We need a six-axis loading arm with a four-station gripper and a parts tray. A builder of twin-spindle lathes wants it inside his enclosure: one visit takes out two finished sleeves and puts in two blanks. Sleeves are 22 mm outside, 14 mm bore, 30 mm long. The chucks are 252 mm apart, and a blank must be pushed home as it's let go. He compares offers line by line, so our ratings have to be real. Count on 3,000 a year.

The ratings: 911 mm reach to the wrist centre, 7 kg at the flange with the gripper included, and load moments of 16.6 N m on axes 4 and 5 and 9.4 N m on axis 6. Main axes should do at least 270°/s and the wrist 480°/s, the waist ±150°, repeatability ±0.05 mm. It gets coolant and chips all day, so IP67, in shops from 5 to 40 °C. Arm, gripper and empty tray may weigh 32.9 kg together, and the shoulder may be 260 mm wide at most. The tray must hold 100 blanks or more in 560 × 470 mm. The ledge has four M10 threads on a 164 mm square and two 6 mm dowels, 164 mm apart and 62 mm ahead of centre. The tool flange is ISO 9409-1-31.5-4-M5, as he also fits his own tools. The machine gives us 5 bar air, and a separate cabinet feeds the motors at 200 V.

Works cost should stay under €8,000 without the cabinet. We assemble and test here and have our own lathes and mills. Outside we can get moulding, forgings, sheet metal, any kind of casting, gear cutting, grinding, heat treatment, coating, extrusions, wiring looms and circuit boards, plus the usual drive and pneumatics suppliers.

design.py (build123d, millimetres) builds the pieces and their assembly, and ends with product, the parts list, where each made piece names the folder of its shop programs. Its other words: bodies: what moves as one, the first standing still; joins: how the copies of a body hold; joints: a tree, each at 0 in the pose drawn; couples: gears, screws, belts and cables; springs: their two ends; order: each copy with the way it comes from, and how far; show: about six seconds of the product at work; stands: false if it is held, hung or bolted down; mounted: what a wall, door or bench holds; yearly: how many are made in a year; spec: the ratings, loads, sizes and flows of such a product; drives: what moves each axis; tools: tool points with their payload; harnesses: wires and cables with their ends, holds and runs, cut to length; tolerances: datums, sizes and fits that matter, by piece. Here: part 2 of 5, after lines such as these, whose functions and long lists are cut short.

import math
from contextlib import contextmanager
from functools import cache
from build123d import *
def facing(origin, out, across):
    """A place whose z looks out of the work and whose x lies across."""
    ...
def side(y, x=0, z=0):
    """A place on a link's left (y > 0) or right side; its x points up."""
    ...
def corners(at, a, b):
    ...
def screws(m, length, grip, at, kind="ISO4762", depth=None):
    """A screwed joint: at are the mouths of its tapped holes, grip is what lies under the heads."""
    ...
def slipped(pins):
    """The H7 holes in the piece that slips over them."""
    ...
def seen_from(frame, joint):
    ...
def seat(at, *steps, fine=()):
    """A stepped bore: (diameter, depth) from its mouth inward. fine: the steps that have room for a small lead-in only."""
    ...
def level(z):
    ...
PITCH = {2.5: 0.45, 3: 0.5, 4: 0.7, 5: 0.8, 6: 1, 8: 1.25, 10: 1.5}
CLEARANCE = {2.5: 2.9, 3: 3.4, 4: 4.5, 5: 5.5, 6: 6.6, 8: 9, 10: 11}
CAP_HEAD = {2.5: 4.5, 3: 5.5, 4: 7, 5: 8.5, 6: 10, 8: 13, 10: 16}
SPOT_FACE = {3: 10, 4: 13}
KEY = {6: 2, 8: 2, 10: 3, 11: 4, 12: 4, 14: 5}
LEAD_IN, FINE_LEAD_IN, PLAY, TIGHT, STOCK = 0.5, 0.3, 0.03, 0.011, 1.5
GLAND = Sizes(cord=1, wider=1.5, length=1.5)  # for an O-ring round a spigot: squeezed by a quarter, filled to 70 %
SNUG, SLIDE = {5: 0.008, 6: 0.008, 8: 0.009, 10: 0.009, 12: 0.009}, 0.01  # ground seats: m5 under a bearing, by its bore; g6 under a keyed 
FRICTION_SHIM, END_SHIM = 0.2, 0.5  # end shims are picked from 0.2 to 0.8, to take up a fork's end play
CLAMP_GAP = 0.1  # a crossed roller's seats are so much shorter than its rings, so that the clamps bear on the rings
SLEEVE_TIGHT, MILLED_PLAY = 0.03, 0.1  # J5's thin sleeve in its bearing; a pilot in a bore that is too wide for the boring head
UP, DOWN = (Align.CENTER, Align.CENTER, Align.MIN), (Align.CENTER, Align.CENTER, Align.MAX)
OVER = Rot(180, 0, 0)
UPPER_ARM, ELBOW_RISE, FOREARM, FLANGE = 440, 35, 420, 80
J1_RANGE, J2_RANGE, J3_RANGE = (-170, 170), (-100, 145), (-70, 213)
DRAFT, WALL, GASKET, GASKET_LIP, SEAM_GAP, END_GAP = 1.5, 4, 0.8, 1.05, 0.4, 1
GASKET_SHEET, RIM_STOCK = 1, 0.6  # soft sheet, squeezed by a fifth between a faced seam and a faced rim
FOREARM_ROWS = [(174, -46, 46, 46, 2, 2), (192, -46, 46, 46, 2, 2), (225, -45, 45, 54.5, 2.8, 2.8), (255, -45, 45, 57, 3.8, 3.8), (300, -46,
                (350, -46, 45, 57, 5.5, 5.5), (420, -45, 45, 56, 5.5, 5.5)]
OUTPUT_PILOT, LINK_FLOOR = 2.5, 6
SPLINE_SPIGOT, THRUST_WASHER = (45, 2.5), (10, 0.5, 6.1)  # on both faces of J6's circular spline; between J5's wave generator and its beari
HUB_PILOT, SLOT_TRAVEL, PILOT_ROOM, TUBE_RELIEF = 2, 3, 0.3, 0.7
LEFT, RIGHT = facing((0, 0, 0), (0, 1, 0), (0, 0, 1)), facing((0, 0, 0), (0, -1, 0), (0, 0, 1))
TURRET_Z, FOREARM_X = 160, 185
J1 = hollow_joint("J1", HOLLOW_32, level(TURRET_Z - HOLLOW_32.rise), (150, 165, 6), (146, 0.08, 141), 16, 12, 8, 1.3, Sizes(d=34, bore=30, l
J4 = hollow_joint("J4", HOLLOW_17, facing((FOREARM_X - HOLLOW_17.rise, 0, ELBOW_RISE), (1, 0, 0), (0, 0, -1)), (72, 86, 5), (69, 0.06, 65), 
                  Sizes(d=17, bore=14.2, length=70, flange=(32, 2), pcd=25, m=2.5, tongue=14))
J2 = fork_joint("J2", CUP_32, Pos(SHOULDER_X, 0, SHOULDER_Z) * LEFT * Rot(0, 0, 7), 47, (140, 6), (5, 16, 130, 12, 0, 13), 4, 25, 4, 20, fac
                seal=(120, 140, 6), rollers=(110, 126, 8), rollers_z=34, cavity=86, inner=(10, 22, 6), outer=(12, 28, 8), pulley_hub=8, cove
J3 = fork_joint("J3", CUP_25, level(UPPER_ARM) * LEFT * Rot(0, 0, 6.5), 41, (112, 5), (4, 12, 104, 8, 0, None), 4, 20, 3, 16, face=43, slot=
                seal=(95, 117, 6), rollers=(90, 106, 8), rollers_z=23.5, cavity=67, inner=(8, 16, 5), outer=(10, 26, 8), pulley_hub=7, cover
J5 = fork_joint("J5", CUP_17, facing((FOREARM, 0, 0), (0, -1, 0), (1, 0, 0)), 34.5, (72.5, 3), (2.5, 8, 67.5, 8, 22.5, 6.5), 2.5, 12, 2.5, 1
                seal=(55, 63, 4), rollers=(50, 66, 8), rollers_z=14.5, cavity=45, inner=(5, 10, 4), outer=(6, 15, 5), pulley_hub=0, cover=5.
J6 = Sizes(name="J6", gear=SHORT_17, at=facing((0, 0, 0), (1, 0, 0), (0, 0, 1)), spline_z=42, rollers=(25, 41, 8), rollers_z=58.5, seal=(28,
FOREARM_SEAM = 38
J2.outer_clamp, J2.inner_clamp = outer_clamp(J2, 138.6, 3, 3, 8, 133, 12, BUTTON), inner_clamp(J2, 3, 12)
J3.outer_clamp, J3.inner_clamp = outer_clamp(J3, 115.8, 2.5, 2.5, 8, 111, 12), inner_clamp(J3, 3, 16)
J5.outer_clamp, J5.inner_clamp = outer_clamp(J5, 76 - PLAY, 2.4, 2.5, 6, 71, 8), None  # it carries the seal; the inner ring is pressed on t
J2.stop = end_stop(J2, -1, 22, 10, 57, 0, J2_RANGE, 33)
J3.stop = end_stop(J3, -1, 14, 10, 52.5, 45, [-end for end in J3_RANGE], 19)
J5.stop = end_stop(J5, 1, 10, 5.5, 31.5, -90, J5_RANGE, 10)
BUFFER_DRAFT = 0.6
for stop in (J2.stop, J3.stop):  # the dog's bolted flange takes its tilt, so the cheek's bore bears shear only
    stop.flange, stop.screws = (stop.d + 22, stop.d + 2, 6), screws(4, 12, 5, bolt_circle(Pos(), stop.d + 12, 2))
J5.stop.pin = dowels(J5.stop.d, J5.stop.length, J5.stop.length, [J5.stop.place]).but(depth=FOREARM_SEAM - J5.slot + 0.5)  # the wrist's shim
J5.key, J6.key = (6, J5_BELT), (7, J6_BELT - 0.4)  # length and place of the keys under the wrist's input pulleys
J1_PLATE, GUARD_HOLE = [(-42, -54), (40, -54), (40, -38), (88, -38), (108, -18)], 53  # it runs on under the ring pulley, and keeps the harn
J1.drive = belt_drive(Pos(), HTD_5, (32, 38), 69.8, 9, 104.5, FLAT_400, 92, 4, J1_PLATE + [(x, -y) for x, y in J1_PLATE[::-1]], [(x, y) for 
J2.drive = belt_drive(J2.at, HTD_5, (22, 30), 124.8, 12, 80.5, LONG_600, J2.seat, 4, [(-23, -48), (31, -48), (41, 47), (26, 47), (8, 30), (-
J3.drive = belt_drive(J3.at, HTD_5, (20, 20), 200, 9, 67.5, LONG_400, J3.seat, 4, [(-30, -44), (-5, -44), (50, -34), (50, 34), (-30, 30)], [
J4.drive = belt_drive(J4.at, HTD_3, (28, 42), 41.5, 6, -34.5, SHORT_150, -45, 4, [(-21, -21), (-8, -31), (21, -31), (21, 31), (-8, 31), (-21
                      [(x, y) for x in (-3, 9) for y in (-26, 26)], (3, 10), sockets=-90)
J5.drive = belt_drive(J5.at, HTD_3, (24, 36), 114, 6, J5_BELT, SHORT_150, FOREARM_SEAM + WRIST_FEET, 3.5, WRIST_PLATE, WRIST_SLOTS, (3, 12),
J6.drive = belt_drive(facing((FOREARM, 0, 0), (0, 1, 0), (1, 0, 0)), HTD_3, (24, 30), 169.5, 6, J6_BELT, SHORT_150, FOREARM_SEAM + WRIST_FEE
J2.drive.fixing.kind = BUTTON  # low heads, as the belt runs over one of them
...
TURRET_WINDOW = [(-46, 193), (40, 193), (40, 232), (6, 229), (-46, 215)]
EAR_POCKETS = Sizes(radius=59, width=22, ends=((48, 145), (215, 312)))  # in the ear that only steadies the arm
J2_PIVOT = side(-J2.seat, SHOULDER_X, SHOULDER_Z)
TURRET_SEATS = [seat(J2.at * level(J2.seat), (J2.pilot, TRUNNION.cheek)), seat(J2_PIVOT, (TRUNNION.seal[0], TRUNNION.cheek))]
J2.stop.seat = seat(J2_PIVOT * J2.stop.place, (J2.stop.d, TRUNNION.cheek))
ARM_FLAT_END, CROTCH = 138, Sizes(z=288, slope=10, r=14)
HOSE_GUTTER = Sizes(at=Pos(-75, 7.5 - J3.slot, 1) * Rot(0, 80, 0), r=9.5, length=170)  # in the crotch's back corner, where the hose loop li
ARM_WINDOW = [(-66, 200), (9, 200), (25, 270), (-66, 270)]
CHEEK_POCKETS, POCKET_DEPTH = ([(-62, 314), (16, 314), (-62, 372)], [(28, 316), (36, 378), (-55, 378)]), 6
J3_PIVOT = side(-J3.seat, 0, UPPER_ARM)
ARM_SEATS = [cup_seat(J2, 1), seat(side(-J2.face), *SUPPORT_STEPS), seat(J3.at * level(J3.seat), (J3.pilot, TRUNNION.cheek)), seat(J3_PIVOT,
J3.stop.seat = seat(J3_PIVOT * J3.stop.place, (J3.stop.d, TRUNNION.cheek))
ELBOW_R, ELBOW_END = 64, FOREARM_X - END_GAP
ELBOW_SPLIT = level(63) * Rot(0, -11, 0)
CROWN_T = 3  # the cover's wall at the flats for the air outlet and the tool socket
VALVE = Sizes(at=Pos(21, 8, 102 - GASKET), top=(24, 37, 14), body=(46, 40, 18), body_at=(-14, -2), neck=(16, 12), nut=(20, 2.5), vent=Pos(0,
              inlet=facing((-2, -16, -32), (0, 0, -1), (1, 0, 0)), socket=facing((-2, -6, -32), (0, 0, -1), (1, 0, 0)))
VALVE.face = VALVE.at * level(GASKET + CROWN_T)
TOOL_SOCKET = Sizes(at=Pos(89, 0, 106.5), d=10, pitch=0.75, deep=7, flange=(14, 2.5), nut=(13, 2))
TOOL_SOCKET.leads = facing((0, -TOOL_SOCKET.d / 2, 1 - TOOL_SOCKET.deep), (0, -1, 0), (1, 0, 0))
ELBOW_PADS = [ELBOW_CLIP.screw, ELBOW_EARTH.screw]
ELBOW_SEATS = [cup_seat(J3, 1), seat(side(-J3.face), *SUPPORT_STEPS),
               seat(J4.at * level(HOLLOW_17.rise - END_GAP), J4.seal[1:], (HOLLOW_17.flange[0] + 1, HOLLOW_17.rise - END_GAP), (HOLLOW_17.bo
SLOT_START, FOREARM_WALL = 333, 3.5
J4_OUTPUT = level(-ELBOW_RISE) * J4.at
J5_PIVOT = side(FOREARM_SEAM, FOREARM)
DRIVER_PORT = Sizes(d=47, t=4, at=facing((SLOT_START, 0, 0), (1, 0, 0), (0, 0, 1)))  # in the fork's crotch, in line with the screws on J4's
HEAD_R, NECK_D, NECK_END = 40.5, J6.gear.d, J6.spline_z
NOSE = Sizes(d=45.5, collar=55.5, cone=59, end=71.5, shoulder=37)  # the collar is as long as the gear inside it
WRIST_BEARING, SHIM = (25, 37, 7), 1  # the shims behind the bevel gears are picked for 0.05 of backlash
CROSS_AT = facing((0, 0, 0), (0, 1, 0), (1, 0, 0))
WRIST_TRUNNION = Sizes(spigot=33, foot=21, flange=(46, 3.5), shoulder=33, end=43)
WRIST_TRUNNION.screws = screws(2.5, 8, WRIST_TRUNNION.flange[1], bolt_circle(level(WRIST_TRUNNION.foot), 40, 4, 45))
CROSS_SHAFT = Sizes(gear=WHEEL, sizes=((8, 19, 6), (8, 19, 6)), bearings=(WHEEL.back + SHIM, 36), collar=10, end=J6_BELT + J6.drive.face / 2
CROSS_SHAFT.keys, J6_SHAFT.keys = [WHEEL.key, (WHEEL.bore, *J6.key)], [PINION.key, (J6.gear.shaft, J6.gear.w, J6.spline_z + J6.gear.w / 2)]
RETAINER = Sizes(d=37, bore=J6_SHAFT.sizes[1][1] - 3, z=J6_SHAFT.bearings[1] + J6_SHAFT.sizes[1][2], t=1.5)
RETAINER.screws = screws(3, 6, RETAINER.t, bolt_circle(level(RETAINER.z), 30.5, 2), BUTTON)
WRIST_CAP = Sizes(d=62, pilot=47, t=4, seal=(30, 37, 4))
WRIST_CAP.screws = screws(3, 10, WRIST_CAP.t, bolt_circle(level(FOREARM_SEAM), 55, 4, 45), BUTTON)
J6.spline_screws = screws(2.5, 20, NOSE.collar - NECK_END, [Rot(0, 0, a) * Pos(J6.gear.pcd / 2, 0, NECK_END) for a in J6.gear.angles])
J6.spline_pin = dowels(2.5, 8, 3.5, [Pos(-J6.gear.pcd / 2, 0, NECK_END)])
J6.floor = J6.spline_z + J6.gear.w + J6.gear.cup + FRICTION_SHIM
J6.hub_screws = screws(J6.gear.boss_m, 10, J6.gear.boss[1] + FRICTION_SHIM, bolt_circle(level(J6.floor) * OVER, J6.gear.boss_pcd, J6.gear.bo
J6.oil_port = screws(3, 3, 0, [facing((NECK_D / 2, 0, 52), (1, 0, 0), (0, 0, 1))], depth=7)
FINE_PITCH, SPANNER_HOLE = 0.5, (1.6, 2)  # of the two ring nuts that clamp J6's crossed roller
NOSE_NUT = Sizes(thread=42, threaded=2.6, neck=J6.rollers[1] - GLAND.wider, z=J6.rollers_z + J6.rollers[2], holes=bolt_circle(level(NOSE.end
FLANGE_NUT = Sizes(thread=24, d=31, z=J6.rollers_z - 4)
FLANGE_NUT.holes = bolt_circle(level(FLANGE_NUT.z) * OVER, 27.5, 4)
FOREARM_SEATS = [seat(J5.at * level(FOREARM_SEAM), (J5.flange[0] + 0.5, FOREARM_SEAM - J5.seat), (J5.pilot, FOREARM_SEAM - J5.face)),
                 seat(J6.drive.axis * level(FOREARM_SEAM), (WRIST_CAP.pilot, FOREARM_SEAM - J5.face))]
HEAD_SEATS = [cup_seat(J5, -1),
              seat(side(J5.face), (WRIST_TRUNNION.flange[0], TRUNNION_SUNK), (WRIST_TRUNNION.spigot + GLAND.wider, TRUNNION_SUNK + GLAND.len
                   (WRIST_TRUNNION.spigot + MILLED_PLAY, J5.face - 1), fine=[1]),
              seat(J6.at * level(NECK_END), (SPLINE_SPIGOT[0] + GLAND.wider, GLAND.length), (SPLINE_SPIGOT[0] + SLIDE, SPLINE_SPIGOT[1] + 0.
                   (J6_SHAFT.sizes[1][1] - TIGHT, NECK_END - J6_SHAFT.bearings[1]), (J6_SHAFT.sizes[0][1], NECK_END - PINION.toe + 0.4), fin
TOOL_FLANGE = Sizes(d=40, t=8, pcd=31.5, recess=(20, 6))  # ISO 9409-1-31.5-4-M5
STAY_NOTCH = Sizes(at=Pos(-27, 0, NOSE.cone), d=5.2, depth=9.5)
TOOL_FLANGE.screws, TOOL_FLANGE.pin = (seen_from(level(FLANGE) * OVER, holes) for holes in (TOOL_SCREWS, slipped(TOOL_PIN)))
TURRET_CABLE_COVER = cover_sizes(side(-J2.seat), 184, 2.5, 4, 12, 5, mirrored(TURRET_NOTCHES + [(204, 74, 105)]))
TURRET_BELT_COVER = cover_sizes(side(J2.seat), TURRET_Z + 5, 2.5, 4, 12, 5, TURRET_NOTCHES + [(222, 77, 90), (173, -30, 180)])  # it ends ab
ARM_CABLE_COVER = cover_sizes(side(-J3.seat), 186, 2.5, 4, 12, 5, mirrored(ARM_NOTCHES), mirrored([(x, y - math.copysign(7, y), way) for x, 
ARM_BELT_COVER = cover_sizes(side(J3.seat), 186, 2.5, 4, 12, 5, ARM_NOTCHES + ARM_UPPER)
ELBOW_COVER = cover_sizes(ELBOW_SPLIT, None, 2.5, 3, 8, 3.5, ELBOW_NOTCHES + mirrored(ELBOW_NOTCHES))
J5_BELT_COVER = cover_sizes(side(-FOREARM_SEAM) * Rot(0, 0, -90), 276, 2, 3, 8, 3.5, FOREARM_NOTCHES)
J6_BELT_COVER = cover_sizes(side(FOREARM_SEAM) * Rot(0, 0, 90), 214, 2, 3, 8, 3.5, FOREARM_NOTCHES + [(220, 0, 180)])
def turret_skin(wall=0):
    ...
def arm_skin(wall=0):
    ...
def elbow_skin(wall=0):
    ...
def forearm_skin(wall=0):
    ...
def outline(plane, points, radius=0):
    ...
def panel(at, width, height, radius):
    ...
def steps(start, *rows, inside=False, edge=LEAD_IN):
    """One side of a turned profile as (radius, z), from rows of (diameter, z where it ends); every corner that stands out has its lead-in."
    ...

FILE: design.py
def profile(outside, inside=()):
    """The half section of a turned piece."""
    return outline(Plane.XZ, [*outside, *reversed(inside or [(0, outside[0][1]), (0, outside[-1][1])])])


def spun(at, outside, inside=()):
    with BuildPart() as body:
        revolve(profile(outside, inside), Axis.Z)
    return at * body.part


def block(xs, ys, zs, at=Pos()):
    return at * Solid.make_box(xs[1] - xs[0], ys[1] - ys[0], zs[1] - zs[0], Plane((xs[0], ys[0], zs[0])))


def slab(points, y0, y1, radius=0):
    """An outline (x, z) drawn across a link from y0 to y1."""
    with BuildPart() as body:
        extrude(outline(Plane.XZ.offset(-y0), points, radius), y1 - y0, dir=(0, 1, 0))
    return body.part


def drill(places, d, depth):
    with Locations(*places):
        Cylinder(d / 2, depth, align=DOWN, mode=Mode.SUBTRACT)


def tap(*joints):
    holes = []
    for j in joints:
        core = (j.m - PITCH[j.m]) / 2
        hole = spun(Pos(), [(core, -j.drilled), (core, -j.depth), (j.m / 2, -j.depth), (j.m / 2, 0.1)])
        holes += [at * hole for at in j.at]
    add(holes, mode=Mode.SUBTRACT)


def ream(*sets):
    for p in sets:
        pilot = p.d / 2 - 0.1
        add([spun(at, [(pilot, -p.depth - 0.6), (pilot, -p.depth), (p.hole / 2, -p.depth), (p.hole / 2, 0.1)]) for at in p.at], mode=Mode.SUBTRACT)


def arc_slot(at, radius, ends, width):
    with BuildSketch(Plane(at)) as slot:
        SlotArc(Edge.make_circle(radius, start_angle=ends[0], end_angle=ends[1]), width)
    return slot.sketch


def stop_groove(stop):
    return arc_slot(stop.at, stop.radius, stop.ends, stop.width)


def cast_groove(stop):
    extrude(arc_slot(stop.at * level(STOCK + 0.5), stop.radius, stop.ends, stop.width - 2 * STOCK), -stop.depth - 0.5, taper=3, mode=Mode.SUBTRACT)


def cut_groove(stop):
    extrude(stop_groove(stop), stop.depth, dir=-Plane(stop.at).z_dir, mode=Mode.SUBTRACT)


def clear(joint):
    drill([at * level(joint.grip) for at in joint.at], CLEARANCE[joint.m], joint.grip)


def counterbore(joint, d):
    clear(joint)
    drill([at * level(joint.grip + 30) for at in joint.at], d, 30)


def spot_face(joint):
    drill([at * level(3) for at in joint.at], SPOT_FACE[joint.m], 3)


def seat_rows(s):
    """A seat's steps as diameter, top, floor and lead-in; a mere relief has none."""
    return [(d, top, depth, FINE_LEAD_IN if k in s.fine else LEAD_IN * (wider - d >= 4 * LEAD_IN and depth - top > 2))
            for k, ((wider, top), (d, depth)) in enumerate(zip([(math.inf, 0), *s.steps], s.steps))]


def bore(*seats):
    for s in seats:
        points = [(s.steps[0][0] / 2 + LEAD_IN, 0.1)]
        for d, top, depth, lead in seat_rows(s):
            points += [(d / 2 + lead, -top), (d / 2, -top - lead), (d / 2, -depth)] if lead else [(d / 2, -top), (d / 2, -depth)]
        add(spun(s.at, points[::-1]), mode=Mode.SUBTRACT)


def cored(s, count=None, beyond=-STOCK):
    """The drafted hole that a casting has where the first count steps of the seat are bored."""
    points, top, rows = [], -STOCK, s.steps[:count]
    for k, (d, depth) in enumerate(rows):
        floor = depth + (beyond if k == len(rows) - 1 else -STOCK)
        points += [(d / 2 - STOCK, -top), (d / 2 - STOCK - 0.03 * (floor - top), -floor)]
        top = floor
    return spun(s.at, [*points[::-1], (points[0][0] + 0.3, STOCK + 10)])


def cup_jacket(j):
    """The wall round a cup set's seat, thick enough for the clamp ring's screws."""
    r, tapped, pocket = j.seal[1] / 2 + 3.2, j.outer_clamp.z - j.outer_clamp.screws.drilled - 3, j.inner_clamp.z - WALL - 0.7
    return spun(LEFT, [(j.cavity / 2 + WALL + 1, j.floor - WALL - 0.5), (j.cavity / 2 + WALL + 1.5, pocket), (j.rollers[1] / 2, pocket), (r - 0.5, tapped), (r, j.face + 12)])


def support_jacket(j):
    """The wall round the support bearing's seat and under the stop's groove."""
    r, groove, floor = TRUNNION.bearing[1] / 2 + WALL + 1, j.stop.radius + j.stop.width / 2 + 3, -j.stop.depth - 3.5
    return spun(j.stop.at, [(r, -TRUNNION.sunk - WALL), (r + 0.5, floor), (groove, floor), (groove + 4, 12)])


def beyond_seam(cover, lift=0, shift=0, lean=0):
    """All that lies outside a cover's seam, lifted off it, with the step shifted along the link and leaning."""
    start = (cover.start or -200) + shift
    return cover.at * slab([(start, lift), (700, lift), (700, 90), (start + 90 * math.tan(math.radians(lean)), 90)], -200, 200)


def clip_shelf(clip, reach):
    with BuildPart() as shelf:
        add(block((-6, 6), reach, (-8, -1.5)))
        with Locations(level(-2)):
            Cylinder(CLIP_WIDTH / 2, 2 + STOCK, align=UP)
    return clip.at * shelf.part


def motor_window(drive, depth):
    with BuildPart() as window:
        extrude(panel(drive.plate * level(-drive.feet - depth), drive.motor.frame + SLOT_TRAVEL, drive.motor.frame + SLOT_TRAVEL, 6), depth + 12)
    return window.part


def output_seat(j, at):
    """Where a link stands on a hollow unit: room round the unit inside the collar for the seal's track, the pilot, and the hole for the cable tube."""
    return seat(at * level(j.gear.rise - j.land) * OVER, (j.track[2], j.land - OUTPUT_PILOT), (j.gear.output, j.land), (j.tube.d, j.land + LINK_FLOOR + 0.5))


def output_core(j, at):
    r, land = j.track[0] / 2, j.land + STOCK
    rim = [(j.gear.output / 2 - 2.5, -STOCK), (j.gear.output / 2 - 2, -OUTPUT_PILOT - STOCK), (r - 5, -OUTPUT_PILOT - STOCK), (r - 4, -land), (r + STOCK, -land), (r + 2.5, -STOCK)]
    return spun(at * level(j.gear.rise), [(r + 45, -22), (r + 45, -STOCK), *rim[::-1], (j.tube.d / 2 - 2, -STOCK), (j.tube.d / 2 - 2, LINK_FLOOR + FLOOR_PAD.high + 1)])


def machine_output(j, at):
    s, r = output_seat(j, at), sum(j.track[:2]) / 2
    add(spun(s.at, [(125, -j.land), (125, 10)], [(r, -j.land), (r, -LEAD_IN), (r - LEAD_IN, 0), (0, 0), (0, 10)]), mode=Mode.SUBTRACT)
    bore(s)
    clear(seen_from(at, j.output_screws))
    ream(seen_from(at, slipped(j.output_pin)))
    drill([at * place for place in j.tube_screws.at], j.tube.m, LINK_FLOOR)


def barrel(radius, half, edge):
    """A drum about y with draft from its middle."""
    with BuildPart() as body:
        with BuildSketch() as section:
            rim = radius - half * math.tan(math.radians(DRAFT))
            Polygon((0, -half), (rim, -half), (radius, 0), (rim, half), (0, half), align=None)
            fillet([v for v in section.vertices() if v.X > 1 and abs(v.Y) > 1], edge)
        revolve(axis=Axis.Y)
    return body.part


# ---- Castings. Each has the form that its die gives, the sand core that hollows it, and then its machining.


def rear_box(xs, half, floor, top, radius):
    with BuildPart() as box:
        with BuildSketch(Plane.XY.offset(floor)):
            with Locations((sum(xs) / 2, 0)):
                Rectangle(xs[1] - xs[0], 2 * half)
        extrude(amount=top - floor, taper=BASE_DRAFT)
        fillet(box.edges().filter_by(Axis.X).group_by(Axis.Z)[-1], radius)
    return box.part


def base_body(wall, floor, back):
    with BuildPart() as body:
        add(rear_box((back, 0), BOX_WAIST.half - wall, floor, BOX_TOP - wall, BOX_WAIST.r - wall))
        add(rear_box((back, 0), BOX_HALF - wall, floor, BOX_WAIST.z - wall, BOX_WAIST.blend - wall))
        high = BASE_TOP + (-wall - 1 if wall else STOCK) - floor
        with Locations(level(floor)):
            Cone(DRUM_R - wall, DRUM_R - wall - high * math.tan(math.radians(BASE_DRAFT)), high, align=UP)
    return body.part


@cache
def base_form():
    with BuildPart() as form:
        extrude(panel(level(-STOCK), FOOT, FOOT, FOOT_R), FOOT_T + STOCK, taper=2)
        fillet(form.edges().group_by(Axis.Z)[-1], 2)
        add(base_body(0, -STOCK, BOX_BACK - 6))
        add(rear_box((BOX_BACK - 6, BOX_BACK + PANEL.rim + WALL), BOX_HALF, -STOCK, BOX_TOP, BOX_R))
        rim = STOP.at * level(CRADLE.depth)
        extrude(panel(rim, *[size + 2 * CRADLE.wall for size in STOP.foot], CRADLE.wall), BOX_TOP - 1 - rim.position.Z, taper=-3)
        extrude(panel(rim, *[size - 2 * STOCK for size in STOP.foot], 3), STOCK - CRADLE.depth, taper=3, mode=Mode.SUBTRACT)
    return form.part


@cache
def base_core():
    with BuildPart() as core:
        add(base_body(WALL, FOOT_T, BOX_BACK + PANEL.rim))
        add(spun(Pos(), [(WELL_D / 2 + 1, LEDGE_Z), (WELL_D / 2 + WALL + 1, BASE_TOP - 14), (J1.seal[1] / 2 + WALL, BASE_TOP - 8), (J1.seal[1] / 2 + WALL, BASE_TOP)]), mode=Mode.SUBTRACT)
        rail_z = J1.drive.fixing.at[0].position.Z
        for ys in ((RAIL.gap, 100), (-100, -RAIL.gap)):  # rails for the J1 motor
            add(block((RAIL.x - RAIL.length / 2, RAIL.x + RAIL.length / 2), ys, (rail_z + 4, rail_z + RAIL.t - 2)), mode=Mode.SUBTRACT)
        with Locations(*[at * level(STOCK) for at in J1.drive.fixing.at]):
            Cylinder(6, RAIL.t + 2 * STOCK, align=DOWN, mode=Mode.SUBTRACT)
        add([clip_shelf(BASE_CLIP, (-6, 50)), clip_shelf(BASE_EARTH, (-6, 30))], mode=Mode.SUBTRACT)
        drill([STOP.at * at for at in STOP.screws.at], *CRADLE.boss)
        with BuildSketch(Plane.XY.offset(TROUGH.floor)):
            Circle(DRUM_R - WALL - 1)
            Rectangle(2 * DRUM_R, BOTTOM.plate[1] + 1 + 2 * TROUGH.land, mode=Mode.SUBTRACT)
            fillet(vertices(), 3)
        extrude(amount=FOOT_T + 1 - TROUGH.floor)
        extrude(panel(BOTTOM.at * level(20), *BOTTOM.opening), -32)
        extrude(panel(PANEL.at * level(STOCK), *PANEL.opening), -PANEL.rim - 8)
        extrude(panel(PANEL.at * level(STOCK), 170, 180, 10), 20)
        add(cored(J1_SEAT, beyond=2))
    return core.part


def cradle_pocket():
    return panel(STOP.at, *[size + MILLED_PLAY for size in STOP.foot], CRADLE.corner)


def make_base():
    with BuildPart() as base:
        add(base_form())
        add(base_core(), mode=Mode.SUBTRACT)
        add(block((BOX_BACK, 200), (-200, 200), (0, 200)), mode=Mode.INTERSECT)
        drill([level(BASE_TOP + 5)], 2 * DRUM_R, 5)
        extrude(cradle_pocket(), CRADLE.depth, mode=Mode.SUBTRACT)
        add(block((0, STOP.finger), (-CRADLE.gate / 2, CRADLE.gate / 2), (0, CRADLE.depth), STOP.at), mode=Mode.SUBTRACT)
        extrude(panel(BOTTOM.at, *[size + 1 for size in BOTTOM.plate]), 10, mode=Mode.SUBTRACT)
        spot_face(J1.drive.fixing)
        spot_face(BASE_CLIP.screw)
        spot_face(BASE_EARTH.screw)
        bore(J1_SEAT)
        counterbore(FOOT_BOLTS, FOOT_SPOT)
        tap(seen_from(J1.at, J1.flange_screws), seen_from(STOP.at, STOP.screws), J1.drive.fixing, BOTTOM.screws, PANEL.screws, BASE_CLIP.screw, BASE_EARTH.screw)
        ream(seen_from(J1.at, J1.flange_pin), FOOT_PINS)
        drill(BASE_MARKS, MARK.d, MARK.depth)
    return base.part


@cache
def turret_body(wall=0):
    with BuildPart() as body:
        add(turret_skin(wall))
        add(spun(Rot(0, 0, 20), [(RING_R - wall, TURRET_Z - 12), (RING_R - wall, RING_TOP - wall / 2), (RING_R - wall - 9, RING_TOP + 6 - wall / 2)]))
    return body.part


def turret_slot(roof, brow, half):
    """The gap between the ears: its roof and brow lowered by so much."""
    slope = [(ROOF * Pos(0, -x, -roof)).position for x in (-115, ROOF_EDGE - roof / 3)]
    edge = [(p.X, p.Z) for p in slope] + [(x - brow * 0.85, z - brow * 0.55) for x, z in BROW]
    return slab([*edge, (150, edge[-1][1]), (150, 430), (edge[0][0], 430)], -half, half)


@cache
def turret_form():
    with BuildPart() as form:
        add(turret_body())
        lug = [(RING_R - 12, TURRET_Z - 5), (LUG.reach, TURRET_Z - 5), (LUG.reach, RING_TOP + 2), (RING_R - 12, LUG.top + 2)]
        extrude(outline(Plane.XZ, lug, 2), LUG.half, both=True, taper=2)
        for cover in (TURRET_CABLE_COVER, TURRET_BELT_COVER):
            add(beyond_seam(cover, STOCK, STOCK + 1, -2), mode=Mode.SUBTRACT)
        for ends in EAR_POCKETS.ends:
            extrude(arc_slot(J2_PIVOT * level(2), EAR_POCKETS.radius, ends, EAR_POCKETS.width), -POCKET_DEPTH - 2, taper=8, mode=Mode.SUBTRACT)
    return form.part


@cache
def turret_core():
    half, floor = J2.slot, TURRET_Z + LINK_FLOOR
    with BuildPart() as core:
        add(turret_body(WALL))
        step = TURRET_CABLE_COVER.start - WALL
        extrude(outline(Plane.YZ, [(-120, floor), (half, floor), (half, 300), (-half, 300), (-half, step), (-120, step)]), 200, both=True, mode=Mode.INTERSECT)
        add(turret_slot(ROOF_T, WALL, 130), mode=Mode.SUBTRACT)
        pad = spun(level(floor), [(FLOOR_PAD.d / 2, -1), (FLOOR_PAD.flat / 2, FLOOR_PAD.high)], [(0, -1), (0, STOCK), (FLOOR_PAD.dish / 2 - 2, STOCK), (FLOOR_PAD.dish / 2 - STOCK, FLOOR_PAD.high)])
        add(pad - motor_window(J2.drive, J2.seat + half + 4), mode=Mode.SUBTRACT)  # with a trough under the J2 motor
        add(slab([(RING_R - 22, floor - 1), (RING_R, floor - 1), (RING_R, LUG.top + 4), (RING_R - 7, LUG.top + 4)], -LUG.half - 2, LUG.half + 2), mode=Mode.SUBTRACT)  # gusset behind the lug
        add([turret_slot(-STOCK, 0, half), output_core(J1, J1.at), motor_window(J2.drive, TRUNNION.cheek), slab(TURRET_WINDOW, -J2.seat - 12, 1 - half, 6)])
        extrude(panel(ROOF, *HATCH.opening), ROOF_T + 1, both=True)
        add([cored(s, beyond=2) for s in TURRET_SEATS])
    return core.part


def make_turret():
    with BuildPart() as turret:
        add(turret_form())
        add(turret_core(), mode=Mode.SUBTRACT)
        add([beyond_seam(TURRET_CABLE_COVER), beyond_seam(TURRET_BELT_COVER)], mode=Mode.SUBTRACT)
        add(block((0.5 - J2.slot, J2.slot - 0.5), (-80, 120), (0, 3), ROOF), mode=Mode.SUBTRACT)
        drill([level(TURRET_Z + LINK_FLOOR + FLOOR_PAD.high)], FLOOR_PAD.dish, FLOOR_PAD.high)
        drill([J1.at * at * level(LINK_FLOOR + FLOOR_PAD.high) for at in J1.output_screws.at], FLOOR_PAD.sinks, FLOOR_PAD.high)
        machine_output(J1, J1.at)
        bore(*TURRET_SEATS, J2.stop.seat)
        tap(seen_from(J2.at, J2.flange_screws), seen_from(J2_PIVOT, TRUNNION_SCREWS), seen_from(J2.stop.seat.at, J2.stop.screws), J2.drive.fixing,
            TURRET_CABLE_COVER.screws, TURRET_BELT_COVER.screws, HATCH.screws, TURRET_CLIP.screw, TURRET_EARTH.screw)
        ream(seen_from(J2.at, J2.flange_pin))
        drill(TURRET_MARKS, MARK.d, MARK.depth)
    return turret.part


def arm_slot(wall):
    half = J3.slot + wall
    with BuildPart() as slot:
        floor = level(CROTCH.z - wall) * Rot(0, -CROTCH.slope, 0)
        extrude(panel(floor * facing((0, 0, 130), (1, 0, 0), (0, 1, 0)), 2 * half, 260, CROTCH.r + wall), 110, both=True)
        with Locations(level(CROTCH.z) * Rot(0, -CROTCH.slope, 0) * HOSE_GUTTER.at):
            Cylinder(HOSE_GUTTER.r + wall, HOSE_GUTTER.length)
        with Locations(level(UPPER_ARM) * Rot(0, 1 - J3_RANGE[0], 0) * J4.at):  # dish for the folded elbow
            Cylinder(FOREARM_ROWS[0][3] + 1.5 + wall, 90)
    return slot.part


@cache
def arm_form():
    with BuildPart() as form:
        add(arm_skin())
        for way, cover in ((-1, ARM_CABLE_COVER), (1, ARM_BELT_COVER)):
            flat = [(way * J2.face, -90), (way * J2.face, ARM_FLAT_END), (way * (J2.face + 20), ARM_FLAT_END + 40), (way * (J2.face + 20), -90)]
            extrude(outline(Plane.YZ, flat), 120, both=True, mode=Mode.SUBTRACT)
            add(beyond_seam(cover, STOCK, STOCK + 0.5, -2), mode=Mode.SUBTRACT)
            for pocket in CHEEK_POCKETS:  # they leave a diagonal rib
                mouth = outline(Plane(side(way * (J3.seat + 2))), [(z, way * x) for x, z in pocket], 6)
                extrude(mouth, POCKET_DEPTH + 2, dir=(0, -way, 0), taper=8, mode=Mode.SUBTRACT)
        add(cored(ARM_SEATS[0], -1), mode=Mode.SUBTRACT)
        cast_groove(J2.stop)
    return form.part


def cup_boss(j):
    """The boss that takes a flexspline's screws."""
    return spun(side(j.floor), [(j.gear.boss[0] / 2, -j.hub_screws.drilled - 3), (j.gear.boss[0] / 2 + 2, 0)])


@cache
def arm_core():
    with BuildPart() as core:
        add(arm_skin(WALL))
        flank = [(J2.face - WALL, -90), (J2.face - WALL, ARM_FLAT_END + 1), (J2.face + 12, ARM_FLAT_END + 33), (J3.slot, ARM_BELT_COVER.start), (J3.slot, CROTCH.z + 30)]
        extrude(outline(Plane.YZ, flank + [(-y, z) for y, z in flank[::-1]]), 120, both=True, mode=Mode.INTERSECT)
        add([arm_slot(WALL), cup_jacket(J2), support_jacket(J2)], mode=Mode.SUBTRACT)
        add(cup_boss(J2), mode=Mode.SUBTRACT)
        add([arm_slot(0), motor_window(J3.drive, TRUNNION.cheek), slab(ARM_WINDOW, -J3.seat - 12, 1 - J3.slot, 10)])
        add([cored(s, beyond=2) for s in ARM_SEATS[1:]])
    return core.part


def make_upper_arm():
    with BuildPart() as arm:
        add(arm_form())
        add(arm_core(), mode=Mode.SUBTRACT)
        add([beyond_seam(ARM_CABLE_COVER), beyond_seam(ARM_BELT_COVER)], mode=Mode.SUBTRACT)
        bore(*ARM_SEATS, J3.stop.seat)
        tap(seen_from(LEFT, J2.hub_screws), seen_from(J3.at, J3.flange_screws), seen_from(J3_PIVOT, TRUNNION_SCREWS), seen_from(J3.stop.seat.at, J3.stop.screws), J3.drive.fixing,
            ARM_CABLE_COVER.screws, ARM_CABLE_COVER.sunk, ARM_BELT_COVER.screws, ARM_CLIP.screw, ARM_EARTH.screw, seen_from(LEFT, J2.outer_clamp.screws))
        ream(seen_from(J3.at, J3.flange_pin))
        cut_groove(J2.stop)
        drill(ARM_MARKS, MARK.d, MARK.depth)
    return arm.part


@cache
def elbow_form():
    with BuildPart() as form:
        add(elbow_skin())
        split(bisect_by=Plane.YZ.offset(ELBOW_END + 5), keep=Keep.BOTTOM)
        add(barrel(ELBOW_R, J3.face + STOCK, 3))
        add(cored(ELBOW_SEATS[0], -1), mode=Mode.SUBTRACT)
        cast_groove(J3.stop)
    return form.part


@cache
def elbow_core():
    with BuildPart() as core:
        add(elbow_skin(WALL))
        add(barrel(ELBOW_R - WALL, J3.face - 2 * WALL, 3))
        add([cup_jacket(J3), support_jacket(J3), block((-80, 80), (-60, 60), (-9, 70), J4.at)], mode=Mode.SUBTRACT)
        add(cup_boss(J3), mode=Mode.SUBTRACT)
        for sign in (-1, 1):  # lugs for the J4 motor, and their pads
            near, far = (sign * y for y in J4_LUGS.ys)
            add([block((J4_LUGS.xs[0] - 1, J4_LUGS.xs[1] + 1), sorted((near, sign * 50)), (STOCK, J4_LUGS.t), J4_LUGS.at), block(J4_LUGS.xs, sorted((near, far)), (-STOCK, 2), J4_LUGS.at)], mode=Mode.SUBTRACT)
        add([clip_shelf(ELBOW_CLIP, (-20, 6)), clip_shelf(ELBOW_EARTH, (-6, 20))], mode=Mode.SUBTRACT)
        for at in ELBOW_COVER.screws.at:
            extrude(panel(at * Pos(8, 0, 3), 25, 9, 4.4), -13, mode=Mode.SUBTRACT)
        add(block((-70, 175), (-55, 55), (STOCK, 60), ELBOW_SPLIT))
        add([cored(ELBOW_SEATS[1], beyond=2), cored(ELBOW_SEATS[2], beyond=2), block((-55, 55), (-55, 55), (STOCK, 20), ELBOW_SEATS[2].at)])
    return core.part


def make_elbow_housing():
    with BuildPart() as elbow:
        add(elbow_form())
        add(elbow_core(), mode=Mode.SUBTRACT)
        add(beyond_seam(ELBOW_COVER), mode=Mode.SUBTRACT)
        split(bisect_by=Plane.YZ.offset(ELBOW_END), keep=Keep.BOTTOM)
        drill([s.at * level(3) for s in ELBOW_SEATS[:2]], 2 * ELBOW_R + 2, 3)
        for pad in ELBOW_PADS:
            spot_face(pad)
        for ys in (J4_LUGS.ys, (-J4_LUGS.ys[1], -J4_LUGS.ys[0])):
            add(block(J4_LUGS.xs, ys, (-2, 0), J4_LUGS.at), mode=Mode.SUBTRACT)
        bore(*ELBOW_SEATS)
        tap(seen_from(LEFT, J3.hub_screws), seen_from(LEFT, J3.outer_clamp.screws), seen_from(J4.at, J4.flange_screws), J4.drive.fixing, ELBOW_COVER.screws, *ELBOW_PADS)
        ream(seen_from(J4.at, J4.flange_pin))
        cut_groove(J3.stop)
        drill(ELBOW_MARKS, MARK.d, MARK.depth)
    return elbow.part


def forearm_slot(wall):
    with BuildPart() as slot:
        with BuildSketch():
            with Locations((SLOT_START - wall + 90, 0)):
                SlotOverall(180, 2 * (J5.slot + wall))
        extrude(amount=60, both=True)
    return slot.part


@cache
def forearm_form():
    with BuildPart() as form:
        add(forearm_skin())
        add([beyond_seam(cover, STOCK, STOCK + 0.5, -2) for cover in (J5_BELT_COVER, J6_BELT_COVER)], mode=Mode.SUBTRACT)
    return form.part

@cache
def forearm_core():
    half, floor = J5.slot + 0.5, FOREARM_X + LINK_FLOOR
    right, left = J5_BELT_COVER.start - FOREARM_WALL, J6_BELT_COVER.start - FOREARM_WALL
    with BuildPart() as core:
        add(forearm_skin(FOREARM_WALL))
        plan = [(floor, -70), (right, -70), (right, -half), (380, -half), (380, half), (left, half), (left, 70), (floor, 70)]
        extrude(outline(Plane.XY, plan), 60, both=True, mode=Mode.INTERSECT)
        boss = DRIVER_PORT.d / 2 + WALL
        add([forearm_slot(FOREARM_WALL), block((-boss, boss), (-half - 2, half + 2), (-DRIVER_PORT.t, 20), DRIVER_PORT.at)], mode=Mode.SUBTRACT)
        add(spun(DRIVER_PORT.at, [(DRIVER_PORT.d / 2 - STOCK, -DRIVER_PORT.t - 1), (DRIVER_PORT.d / 2 - STOCK, 20)]))
        add([forearm_slot(0), output_core(J4, J4_OUTPUT), motor_window(J5.drive, 10), motor_window(J6.drive, 10)])
        extrude(panel(side(half - 1, FOREARM - J5.drive.span, 3), 64, 45, 12), 22)  # room for the J5 motor's encoder and plugs, and the earth wire
        extrude(panel(side(half - 1, FOREARM - (J5.drive.span + J6.drive.span) / 2), 36, 30, 5), 22)
        add([cored(s, beyond=2) for s in FOREARM_SEATS])
    return core.part


def make_forearm():
    with BuildPart() as forearm:
        add(forearm_form())
        add(forearm_core(), mode=Mode.SUBTRACT)
        add([beyond_seam(J5_BELT_COVER), beyond_seam(J6_BELT_COVER)], mode=Mode.SUBTRACT)
        machine_output(J4, J4_OUTPUT)
        bore(*FOREARM_SEATS)
        tap(seen_from(J5.at, J5.flange_screws), seen_from(J6.drive.axis, WRIST_CAP.screws), J5.drive.fixing, J6.drive.fixing, J5_BELT_COVER.screws, J6_BELT_COVER.screws, FOREARM_EARTH.screw)
        ream(seen_from(J5.at, J5.flange_pin), seen_from(J5_PIVOT, J5.stop.pin))
        drill([DRIVER_PORT.at * level(20)], DRIVER_PORT.d, DRIVER_PORT.t + 21)
        drill(FOREARM_MARKS, MARK.d, MARK.depth)
    return forearm.part


@cache
def head_form():
    with BuildPart() as form:
        add(Rot(0, 180, 0) * barrel(HEAD_R + 0.5, J5.face + STOCK, 2))
        with Locations(J6.at):
            Cylinder(NECK_D / 2 + 0.5, NECK_END + 3, align=UP)
        extrude(outline(Plane.XY, [(NECK_END + 1, -30), (NECK_END + 2, 0), (NECK_END + 1, 30), (60, 30), (60, -30)]), 40, both=True, mode=Mode.SUBTRACT)
        add([cored(HEAD_SEATS[0], -1), cored(HEAD_SEATS[1])], mode=Mode.SUBTRACT)
    return form.part


def make_wrist_head():
    with BuildPart() as head:
        add(head_form())
        split(bisect_by=Plane.YZ.offset(NECK_END), keep=Keep.BOTTOM)
        drill([s.at * level(3) for s in HEAD_SEATS[:2]], 2 * HEAD_R + 6, 3)
        bore(*HEAD_SEATS)
        tap(seen_from(RIGHT, J5.hub_screws), seen_from(RIGHT, J5.outer_clamp.screws), seen_from(CROSS_AT, WRIST_TRUNNION.screws), seen_from(J6.at, J6.spline_screws), seen_from(J6.at, RETAINER.screws))
        ream(seen_from(J6.at, J6.spline_pin))
        cut_groove(J5.stop)
        drill(HEAD_MARKS, MARK.d, MARK.depth)
    return head.part


# ---- Covers, cut from the skins, and their gaskets


def notch(at, width, floor):
    """A drafted pocket from a screw out through the rim."""
    with BuildPart() as pocket:
        with BuildSketch(Plane.XY.offset(floor)):
            with Locations((15, 0)):
                SlotCenterToCenter(30, width)
        extrude(amount=60, taper=-2.5)
    return at * pocket.part


def cover_form(c, body, stock=0):
    """The outside of a cover, filled; as cast it has stock on its rim."""
    head = CAP_HEAD[c.screws.m] + 1
    with BuildPart() as form:
        add(body(0))
        add(beyond_seam(c, GASKET - stock, SEAM_GAP, DRAFT), mode=Mode.INTERSECT)
        add([notch(at, head, c.screws.grip) for at in c.screws.at] + [spun(at, [(head / 2, c.sunk.grip), (head / 2 + 1, c.sunk.grip + 25)]) for at in c.sunk.at], mode=Mode.SUBTRACT)
    return form.part


def cover_room(c, body):
    head = CAP_HEAD[c.screws.m] + 1
    with BuildPart() as room:
        add(body(c.wall))
        add(beyond_seam(c, -1, SEAM_GAP + c.wall, 2), mode=Mode.INTERSECT)
        add([notch(at, head + 3.6, -2) for at in c.screws.at] + [spun(at, [(head / 2 + 2.2, -2), (head / 2 + 3.4, 48)]) for at in c.sunk.at], mode=Mode.SUBTRACT)
        if c.sunk.at:
            add([notch(at, 3, -2) for at in c.sunk.at], mode=Mode.SUBTRACT)
    return room.part


def cover_pins(c):
    """The cored screw holes."""
    return [spun(at, [(CLEARANCE[j.m] / 2 + 0.03 * j.grip, -1), (CLEARANCE[j.m] / 2, j.grip)]) for j in (c.screws, c.sunk) for at in j.at]


@cache
def make_cover(c, body):
    with BuildPart() as cover:
        add(cover_form(c, body))
        add(cover_room(c, body), mode=Mode.SUBTRACT)
        add(cover_pins(c) + (hump_windows() if c is ELBOW_COVER else []), mode=Mode.SUBTRACT)
    return cover.part


def valve_top(at, more=0):
    width, length, _ = VALVE.top
    with BuildSketch(Plane(at)) as top:
        with Locations((0, (width - length) / 2)):
            SlotOverall(length + more, width + more, rotation=90)
    return top.sketch


@cache
def elbow_hump(wall=0):
    """The elbow's skin with a shallow flat for the air outlet, and one for the tool socket."""
    flat, r = level(-CROWN_T if wall else 0), TOOL_SOCKET.flange[0] / 2 + 1
    with BuildPart() as hump:
        add(elbow_skin(wall))
        extrude(valve_top(VALVE.face * flat, 4), CROWN_T, taper=-50, mode=Mode.SUBTRACT)
        with Locations(TOOL_SOCKET.at * flat):
            Cone(r + 2 * CROWN_T, r, CROWN_T, align=DOWN)
            Cone(r + 1, r + 2 * CROWN_T, CROWN_T, align=UP, mode=Mode.SUBTRACT)
    return hump.part


def valve_holes():
    return [(Pos(), VALVE.neck[0] + 0.4), (Pos(0, VALVE.vent.position.Y), VALVE.vent_d + 0.4)]


def hump_windows():
    holes = [(TOOL_SOCKET.at, TOOL_SOCKET.d + 0.2)] + [(VALVE.face * at, d) for at, d in valve_holes()]
    return [spun(at, [(d / 2 + 1, -CROWN_T - 1), (d / 2, 0)]) for at, d in holes]


def make_cover_gasket(c, body):
    rim = (c.at.inverse() * make_cover(c.but(wall=c.wall + GASKET_LIP), body)).faces().filter_by(Plane.XY).sort_by(Axis.Z)[0]
    with BuildPart() as gasket:
        extrude(level(-GASKET) * rim, GASKET_SHEET, dir=(0, 0, 1))
    return gasket.part


def make_valve_gasket():
    with BuildPart() as gasket:
        extrude(valve_top(Pos()), GASKET_SHEET)
        for at, d in valve_holes():
            with Locations(at):
                Hole(d / 2)
    return gasket.part


# ---- Plates


def make_lid(lid):
    with BuildPart() as plate:
        extrude(panel(level(GASKET), *lid.plate), lid.t)
        clear(seen_from(lid.at.inverse(), lid.screws))
    return plate.part


def make_lid_gasket(lid):
    with BuildPart() as gasket:
        with BuildSketch():
            RectangleRounded(*lid.plate)
            RectangleRounded(*lid.opening, mode=Mode.SUBTRACT)
        extrude(amount=GASKET_SHEET)
        clear(seen_from(lid.at.inverse(), lid.screws))
    return gasket.part


def panel_threads():
    return [SOCKET.screws, BATTERY.screws, EARTH_STUD, screws(3, 4, 0, corners(BOARD.at, *BOARD.holes))]


def make_connector_plate():
    with BuildPart() as plate:
        add(make_lid(PANEL))
        extrude(panel(SOCKET.at, *SOCKET.cutout, 2), -PANEL.t, mode=Mode.SUBTRACT)
        extrude(panel(BATTERY.at, BATTERY.body + 0.6, BATTERY.body + 0.6, BATTERY.corner), -PANEL.t, mode=Mode.SUBTRACT)
        drill([AIR_INLET], UNION_D + 0.5, PANEL.t)
        for joint in panel_threads():
            drill(joint.at, joint.m, PANEL.t)
    return plate.part


def make_motor_plate(drive):
    with BuildPart() as plate:
        extrude(outline(Plane.XY, drive.outline, 6), drive.plate_t, dir=(0, 0, 1))
        if drive.feet:
            extrude(outline(Plane.XY, drive.outline, 6), drive.feet, dir=(0, 0, -1))
            Box(2 * drive.motor.frame, drive.motor.frame + 2, drive.feet, align=DOWN, mode=Mode.SUBTRACT)
        Hole((drive.motor.pilot + PILOT_ROOM) / 2)
        if drive is J1.drive:
            drill([Pos(drive.span, 0, drive.plate_t)], GUARD_HOLE, drive.plate_t)
        clear(seen_from(drive.plate.inverse(), drive.motor_screws))
        with BuildSketch():
            with Locations(*drive.slots):
                SlotCenterToCenter(SLOT_TRAVEL, CLEARANCE[drive.fixing.m], rotation=-drive.twist)
        extrude(amount=drive.plate_t, both=True, mode=Mode.SUBTRACT)
    return plate.part


def make_end_shim(d, pilot, joint):
    with BuildPart() as shim:
        with Locations(level(joint.at[0].position.Z)):
            Cylinder(d / 2, END_SHIM, align=UP)
            Hole(pilot / 2 + LEAD_IN)
        clear(joint)
    return shim.part


def make_clamp_ring(c, tapped=False):
    with BuildPart() as ring:
        with Locations(level(c.z)):
            Cylinder(c.d / 2, c.t, align=UP)
            Hole(c.bore / 2)
        if tapped:
            drill(c.screws.at, c.screws.m, c.t)
        else:
            clear(c.screws)
    return ring.part


def stop_outline():
    x, y = (size / 2 for size in STOP.foot)
    tip = x + STOP.finger
    half = [(-x, -y), (x, -y), (x, -STOP.root / 2), (tip - STOP.nose[0], -STOP.nose[1] / 2), (tip, -STOP.nose[1] / 2)]
    with BuildSketch() as sketch:
        Polygon(*half, *[(a, -b) for a, b in half[::-1]], align=None)
        fillet([v for v in sketch.vertices() if v.X < tip and abs(v.Y) < y], STOP.corners[1])
        fillet([v for v in sketch.vertices() if abs(v.Y) == y], STOP.corners[0])
        fillet(sketch.vertices().group_by(Axis.X)[-1], STOP.corners[2])
    return sketch.sketch


def make_stop_block():
    with BuildPart() as stop:
        extrude(stop_outline(), STOP.high, dir=(0, 0, 1))
        chamfer(stop.edges().group_by(Axis.Z)[0], LEAD_IN)
        clear(STOP.screws)
    return stop.part


def make_stop_dog(stop):
    with BuildPart() as dog:
        extrude(panel(Pos(), *stop.flange), stop.screws.grip)
        revolve(profile(steps(-stop.length, (stop.d - MILLED_PLAY, 1))), Axis.Z)
        clear(stop.screws)
    return dog.part


def make_stop_buffer(stop):
    """It fills the groove's end, which lies on x, and is hollowed to the shape of what strikes it."""
    sweep = math.degrees(stop.buffer / stop.radius)
    with BuildPart() as buffer:
        with BuildSketch():
            add(arc_slot(Pos(), stop.radius, (0, sweep), stop.width))
            with Locations(Rot(0, 0, sweep) * Pos(stop.radius, 0)):
                Circle(stop.d / 2, mode=Mode.SUBTRACT)
                with Locations((0, -stop.d / 3)):
                    Rectangle(2 * stop.d, stop.d, align=(Align.CENTER, Align.MIN), mode=Mode.SUBTRACT)
        extrude(amount=stop.proud, taper=BUFFER_DRAFT)
    return buffer.part


def make_backup_board():
    with BuildPart() as board:
        Box(*BOARD.size, align=UP)
        with GridLocations(*BOARD.holes, 2, 2):
            Hole(1.6)
    return board.part


# ---- Turned pieces of the joints; each profile is (outside, inside)


def sleeve_profile(j):
    start, shoulder, top = j.rollers_z + CLAMP_GAP, j.rollers_z + j.rollers[2], j.seat + j.flange[1]
    land = (j.rollers[0] + 5, j.slot if j.pilot > j.seal[0] else shoulder + 2)
    outside = [(j.rollers[0] + (-SLIDE if j.inner_clamp else SLEEVE_TIGHT), shoulder), *[land] * (land[0] < j.pilot), (j.pilot - (MILLED_PLAY if j is J2 else PLAY), j.seat), (j.flange[0], top)]
    return steps(start, *outside), steps(start, (j.cavity, j.spline_z), (j.gear.d, top), inside=True)


def make_reducer_sleeve(j):
    with BuildPart() as sleeve:
        revolve(profile(*sleeve_profile(j)), Axis.Z)
        clear(j.flange_screws)
        tap(j.spline_screws, j.jacking)
        ream(slipped(j.flange_pin))
        if j.inner_clamp:
            counterbore(j.inner_clamp.screws, 6)
    return sleeve.part


def seal_carrier_profile():
    c = J5.outer_clamp
    return steps(c.z, (c.d, c.z + c.t), (J5.rollers[1], J5.face), edge=0.3), steps(c.z, (c.bore, J5.face - J5.seal[2]), (J5.seal[1], J5.face), inside=True, edge=0.3)


def make_j5_clamp_ring():
    with BuildPart() as ring:
        revolve(profile(*seal_carrier_profile()), Axis.Z)
        clear(J5.outer_clamp.screws)
    return ring.part


def track_profile(j, stock=0):
    start = j.gear.rise - j.land
    return steps(start, (j.seal[0] + 2 * stock, j.gear.rise)), steps(start, (j.track[0] - 2 * stock, j.gear.rise), inside=True, edge=0.3)


def make_seal_track(j):
    with BuildPart() as ring:
        revolve(profile(*track_profile(j)), Axis.Z)
    return ring.part


def hub_profile(j):
    """The input shaft's inner bearing slides in its bore, with 0.3 of end float."""
    start, top = j.floor - HUB_PILOT, j.hub_top + j.inner[2]
    boss = j.gear.boss_pcd - CAP_HEAD[j.gear.boss_m] - 0.5
    return (steps(start, (j.gear.bore - SLIDE, j.floor + FRICTION_SHIM + j.gear.boss[1]), (j.gear.boss[0], j.hub_top), (boss, top), edge=0.3),
            steps(start, (j.inner[1] - 2, j.hub_top - 0.3), (j.inner[1] + 2 * SLIDE, top), inside=True, edge=0.3))


def make_clamp_hub(j):
    with BuildPart() as hub:
        revolve(profile(*hub_profile(j)), Axis.Z)
        clear(j.hub_screws)
    return hub.part


def input_cover_profile(j):
    """It is centred in the sleeve's bore, or by a skirt over the circular spline."""
    start, top = j.top - j.skirt, j.top + j.cover
    return (steps(start, (j.gear.d + (3 if j.skirt else -SLIDE), j.top + j.rim), (j.outer[1] + 8, top), edge=0.3),
            steps(start, *[(j.gear.d + SLIDE, j.top)] * bool(j.skirt), (j.outer[1] - TIGHT, j.top + j.outer[2]), (j.outer[1] - 2, top), inside=True, edge=0.3))


def make_input_cover(j):
    with BuildPart() as cover:
        revolve(profile(*input_cover_profile(j)), Axis.Z)
        clear(j.spline_screws)
        drill(j.grease_port.at, j.grease_port.m, j.rim)
    return cover.part


def input_shaft_profile(j):
    journal, end = j.hub_top + j.inner[2], j.end_screw.at[0].position.Z if j.pulley_hub else j.drive.middle + j.drive.face / 2
    return steps(j.hub_top, (j.inner[0] + SNUG[j.inner[0]], journal), (j.inner[0] + 1.5, journal + 1), (j.gear.shaft + 3, j.spline_z - j.gear.coupling), (j.gear.shaft - SLIDE, j.top - THRUST_WASHER[1] + j.gear.lip),
                 (j.outer[0] + SNUG[j.outer[0]], j.top + j.outer[2]), (j.outer[0] - SLIDE, end), edge=0.3), ()


def input_keys(j):
    """Shaft diameter, length and height of the keys for wave generator and pulley."""
    pulley_key = (j.drive.face + j.pulley_hub - 4, j.drive.middle + j.pulley_hub / 2) if j.pulley_hub else j.key
    return [(j.gear.shaft, max(j.gear.w - 2, 5), j.spline_z + (j.gear.w - j.gear.coupling) / 2), (j.outer[0], *pulley_key)]


def bevel_shaft_profile(s):
    (first, _, w1), (second, _, w2), d = *s.sizes, s.gear.bore - SLIDE
    return steps(s.gear.toe + 1, (d, s.bearings[0]), (first + SNUG[first], s.bearings[0] + w1), (s.collar - SLIDE, s.bearings[1]), (second + SNUG[second], s.bearings[1] + w2), (d, s.end), edge=0.3), ()


def key_place(d, z):
    """The floor of a shaft's keyway, on +x."""
    return facing((d / 2 - 0.6 * KEY[d], 0, z), (1, 0, 0), (0, 0, 1))


def make_keyed_shaft(section, keys, grooves=(), tapped=None):
    with BuildPart() as shaft:
        revolve(profile(*section), Axis.Z)
        for d, z, width in grooves:
            revolve(profile([(d, z), (d, z + width)], [(d / 2, z), (d / 2, z + width)]), Axis.Z, mode=Mode.SUBTRACT)
        for d, length, z in keys:
            with BuildSketch(Plane(key_place(d, z))):
                SlotOverall(length, KEY[d])
            extrude(amount=KEY[d], mode=Mode.SUBTRACT)
        if tapped:
            tap(tapped)
    return shaft.part


def trunnion_profile():
    """It slips into the support bearing's inner ring, so that the shim under it can be changed."""
    t, end = TRUNNION, -TRUNNION.cheek - TRUNNION.sunk
    return (steps(end, (t.bearing[0] - SLIDE, end + t.bearing[2]), (t.seal[0] - PLAY, END_SHIM), t.flange),
            steps(end, (t.bore, t.flange[1]), inside=True, edge=t.bell))


@cache
def make_cable_trunnion():
    with BuildPart() as trunnion:
        revolve(profile(*trunnion_profile()), Axis.Z)
        clear(TRUNNION_SCREWS)
        tap(TRUNNION_JACKING)
    return trunnion.part


def wrist_trunnion_profile():
    t, (start, second), (_, d, w) = WRIST_TRUNNION, CROSS_SHAFT.bearings, CROSS_SHAFT.sizes[1]
    return (steps(start, (t.spigot, t.foot), (t.flange[0] - PLAY, t.foot + t.flange[1]), (WRIST_CAP.seal[0], t.shoulder), (WRIST_BEARING[0] + TIGHT, t.end), edge=0.3),
            steps(start, (d - TIGHT, second + w), (d - 2.5, t.end), inside=True, edge=0.3))


def make_wrist_trunnion():
    with BuildPart() as trunnion:
        revolve(profile(*wrist_trunnion_profile()), Axis.Z)
        clear(WRIST_TRUNNION.screws)
    return trunnion.part


def wrist_cap_profile():
    c, start, top = WRIST_CAP, J5.face + END_GAP, FOREARM_SEAM + WRIST_CAP.t
    return (steps(start, (c.pilot - PLAY, FOREARM_SEAM + END_SHIM), (c.d, top), edge=0.3),
            steps(start, (WRIST_BEARING[1] - TIGHT, WRIST_TRUNNION.shoulder + WRIST_BEARING[2]), (WRIST_BEARING[1] - 3, top), inside=True, edge=0.3))


def make_wrist_bearing_cap():
    with BuildPart() as cap:
        revolve(profile(*wrist_cap_profile()), Axis.Z)
        clear(WRIST_CAP.screws)
    return cap.part


def nose_profile():
    start = J6.spline_z + J6.gear.w
    outside = [(NECK_D / 2, start), (NECK_D / 2, NOSE.collar + 0.3), (NOSE.d / 2, NOSE.cone), (NOSE.d / 2, NOSE.end - LEAD_IN), (NOSE.d / 2 - LEAD_IN, NOSE.end)]
    return outside, steps(start, (SPLINE_SPIGOT[0] + GLAND.wider, start + GLAND.length), (SPLINE_SPIGOT[0] + SLIDE, J6.floor - FRICTION_SHIM), (NOSE.shoulder, J6.rollers_z),
                          (J6.rollers[1], NOSE_NUT.z + GLAND.length), (NOSE_NUT.thread, NOSE.end), inside=True, edge=0.3)


def neck_flats():
    """They keep the neck's rings as narrow as the wrist head, where they pass between the cheeks."""
    Box(2 * NECK_D, 2 * J5.face, 2 * FLANGE, mode=Mode.INTERSECT)


def nose_nut_profile():
    """Its neck carries an O-ring, which seals in the bearing's bore behind the thread."""
    n, back = NOSE_NUT, NOSE.end - J6.seal[2]
    return (steps(n.z, (n.neck, n.z + GLAND.length), (J6.rollers[1] - 0.1, NOSE.end - n.threaded), (n.thread, NOSE.end), edge=0.2),
            steps(n.z, (J6.seal[1] - 1, back), (J6.seal[1], NOSE.end), inside=True, edge=0.3))


def flange_nut_profile():
    n = FLANGE_NUT
    return steps(n.z, (n.d, J6.rollers_z), edge=0.3), steps(n.z, (n.thread, J6.rollers_z - 1), (J6.rollers[0] + 0.2, J6.rollers_z), inside=True, edge=0.3)


def make_ring_nut(section, holes):
    with BuildPart() as nut:
        revolve(profile(*section), Axis.Z)
        drill(holes, *SPANNER_HOLE)
    return nut.part


def make_wrist_nose():
    with BuildPart() as nose:
        revolve(profile(*nose_profile()), Axis.Z)
        neck_flats()
        counterbore(J6.spline_screws, 5)
        drill(J6.oil_port.at, J6.oil_port.m, J6.oil_port.depth)
        drill([STAY_NOTCH.at], STAY_NOTCH.d, STAY_NOTCH.depth)
    return nose.part


def flange_profile(stock=0):
    f = TOOL_FLANGE
    return (steps(J6.floor - 3, (J6.gear.bore - SLIDE, J6.floor), (FLANGE_NUT.thread, J6.rollers_z + 2 * CLAMP_GAP), (J6.rollers[0], NOSE_NUT.z), (J6.seal[0] + 2 * stock, FLANGE - f.t), (f.d, FLANGE), edge=0.3),
            steps(J6.floor - 3, (0, FLANGE - f.recess[1]), (f.recess[0], FLANGE), inside=True))


def make_tool_flange():
    with BuildPart() as flange:
        revolve(profile(*flange_profile()), Axis.Z)
        tap(J6.hub_screws, TOOL_FLANGE.screws)
        ream(TOOL_FLANGE.pin)
    return flange.part


def tube_profile(j):
    t, floor = j.tube, j.gear.rise + LINK_FLOOR
    tip, top, draft = floor - t.length, floor + t.flange[1], math.tan(math.radians(0.55))
    r, hole, less = t.d / 2 - 0.1, t.bore / 2, t.length * draft
    outside = [(r - less, tip), (r, floor), (t.flange[0] / 2, floor), (t.flange[0] / 2 - 0.02, top)] + [(r + 0.5, top), (r + 0.2, top + t.tongue)] * bool(t.tongue)
    end = top + t.tongue
    return outside, [(hole - less + 0.7, tip), (hole - less, tip + 1.5), (hole + t.tongue * draft, end - 1.5), (hole + 0.9, end)]


def tube_relief(j):
    """It rounds the corner under the flange, and leaves the flange flat on the edge of its hole."""
    r, floor = tube_profile(j)[0][1]
    return level(floor) * Solid.make_torus(r + TUBE_RELIEF, TUBE_RELIEF)


def make_cable_tube(j):
    (tip, (r, floor), *flange), inside = tube_profile(j)
    with BuildPart() as tube:
        with BuildSketch(Plane.XZ):
            with BuildLine():
                Polyline((r + 2 * TUBE_RELIEF, floor), *flange, *inside[::-1], tip, (r, floor))
                CenterArc((r + TUBE_RELIEF, floor), TUBE_RELIEF, 0, 180)
            make_face()
        revolve(axis=Axis.Z)
        clear(j.tube_screws)
        if j.tube.tongue:  # the wrist wires are tied to what is left
            with Locations((j.tube.bore / 3, 0, j.gear.rise + LINK_FLOOR + j.tube.flange[1])):
                Box(j.tube.d, j.tube.d + 1, j.tube.tongue, align=(Align.MAX, Align.CENTER, Align.MIN), mode=Mode.SUBTRACT)
    return tube.part


def pulley_radius(form, teeth):
    return teeth * form.pitch / (2 * math.pi) - form.rise


def grooves(form, teeth, z):
    width, depth = form.groove
    with BuildSketch(Plane.XY.offset(z)) as sketch:
        with PolarLocations(pulley_radius(form, teeth) - depth + 0.75 * width, teeth):
            SlotOverall(1.5 * width, width)
    return sketch.sketch


def ring_pulley_profile(j):
    end = -j.gear.depth - j.gear.stub
    start, top, d = end - j.pulley_web, -j.gear.depth - 1, 2 * pulley_radius(j.drive.form, j.drive.teeth[1])
    return (steps(start, (d, top - j.pulley_flange), *[(math.ceil(d + 3), top)] * bool(j.pulley_flange), edge=0.3),
            steps(start, (j.gear.bore, end), (j.gear.input, top), inside=True, edge=0.3))
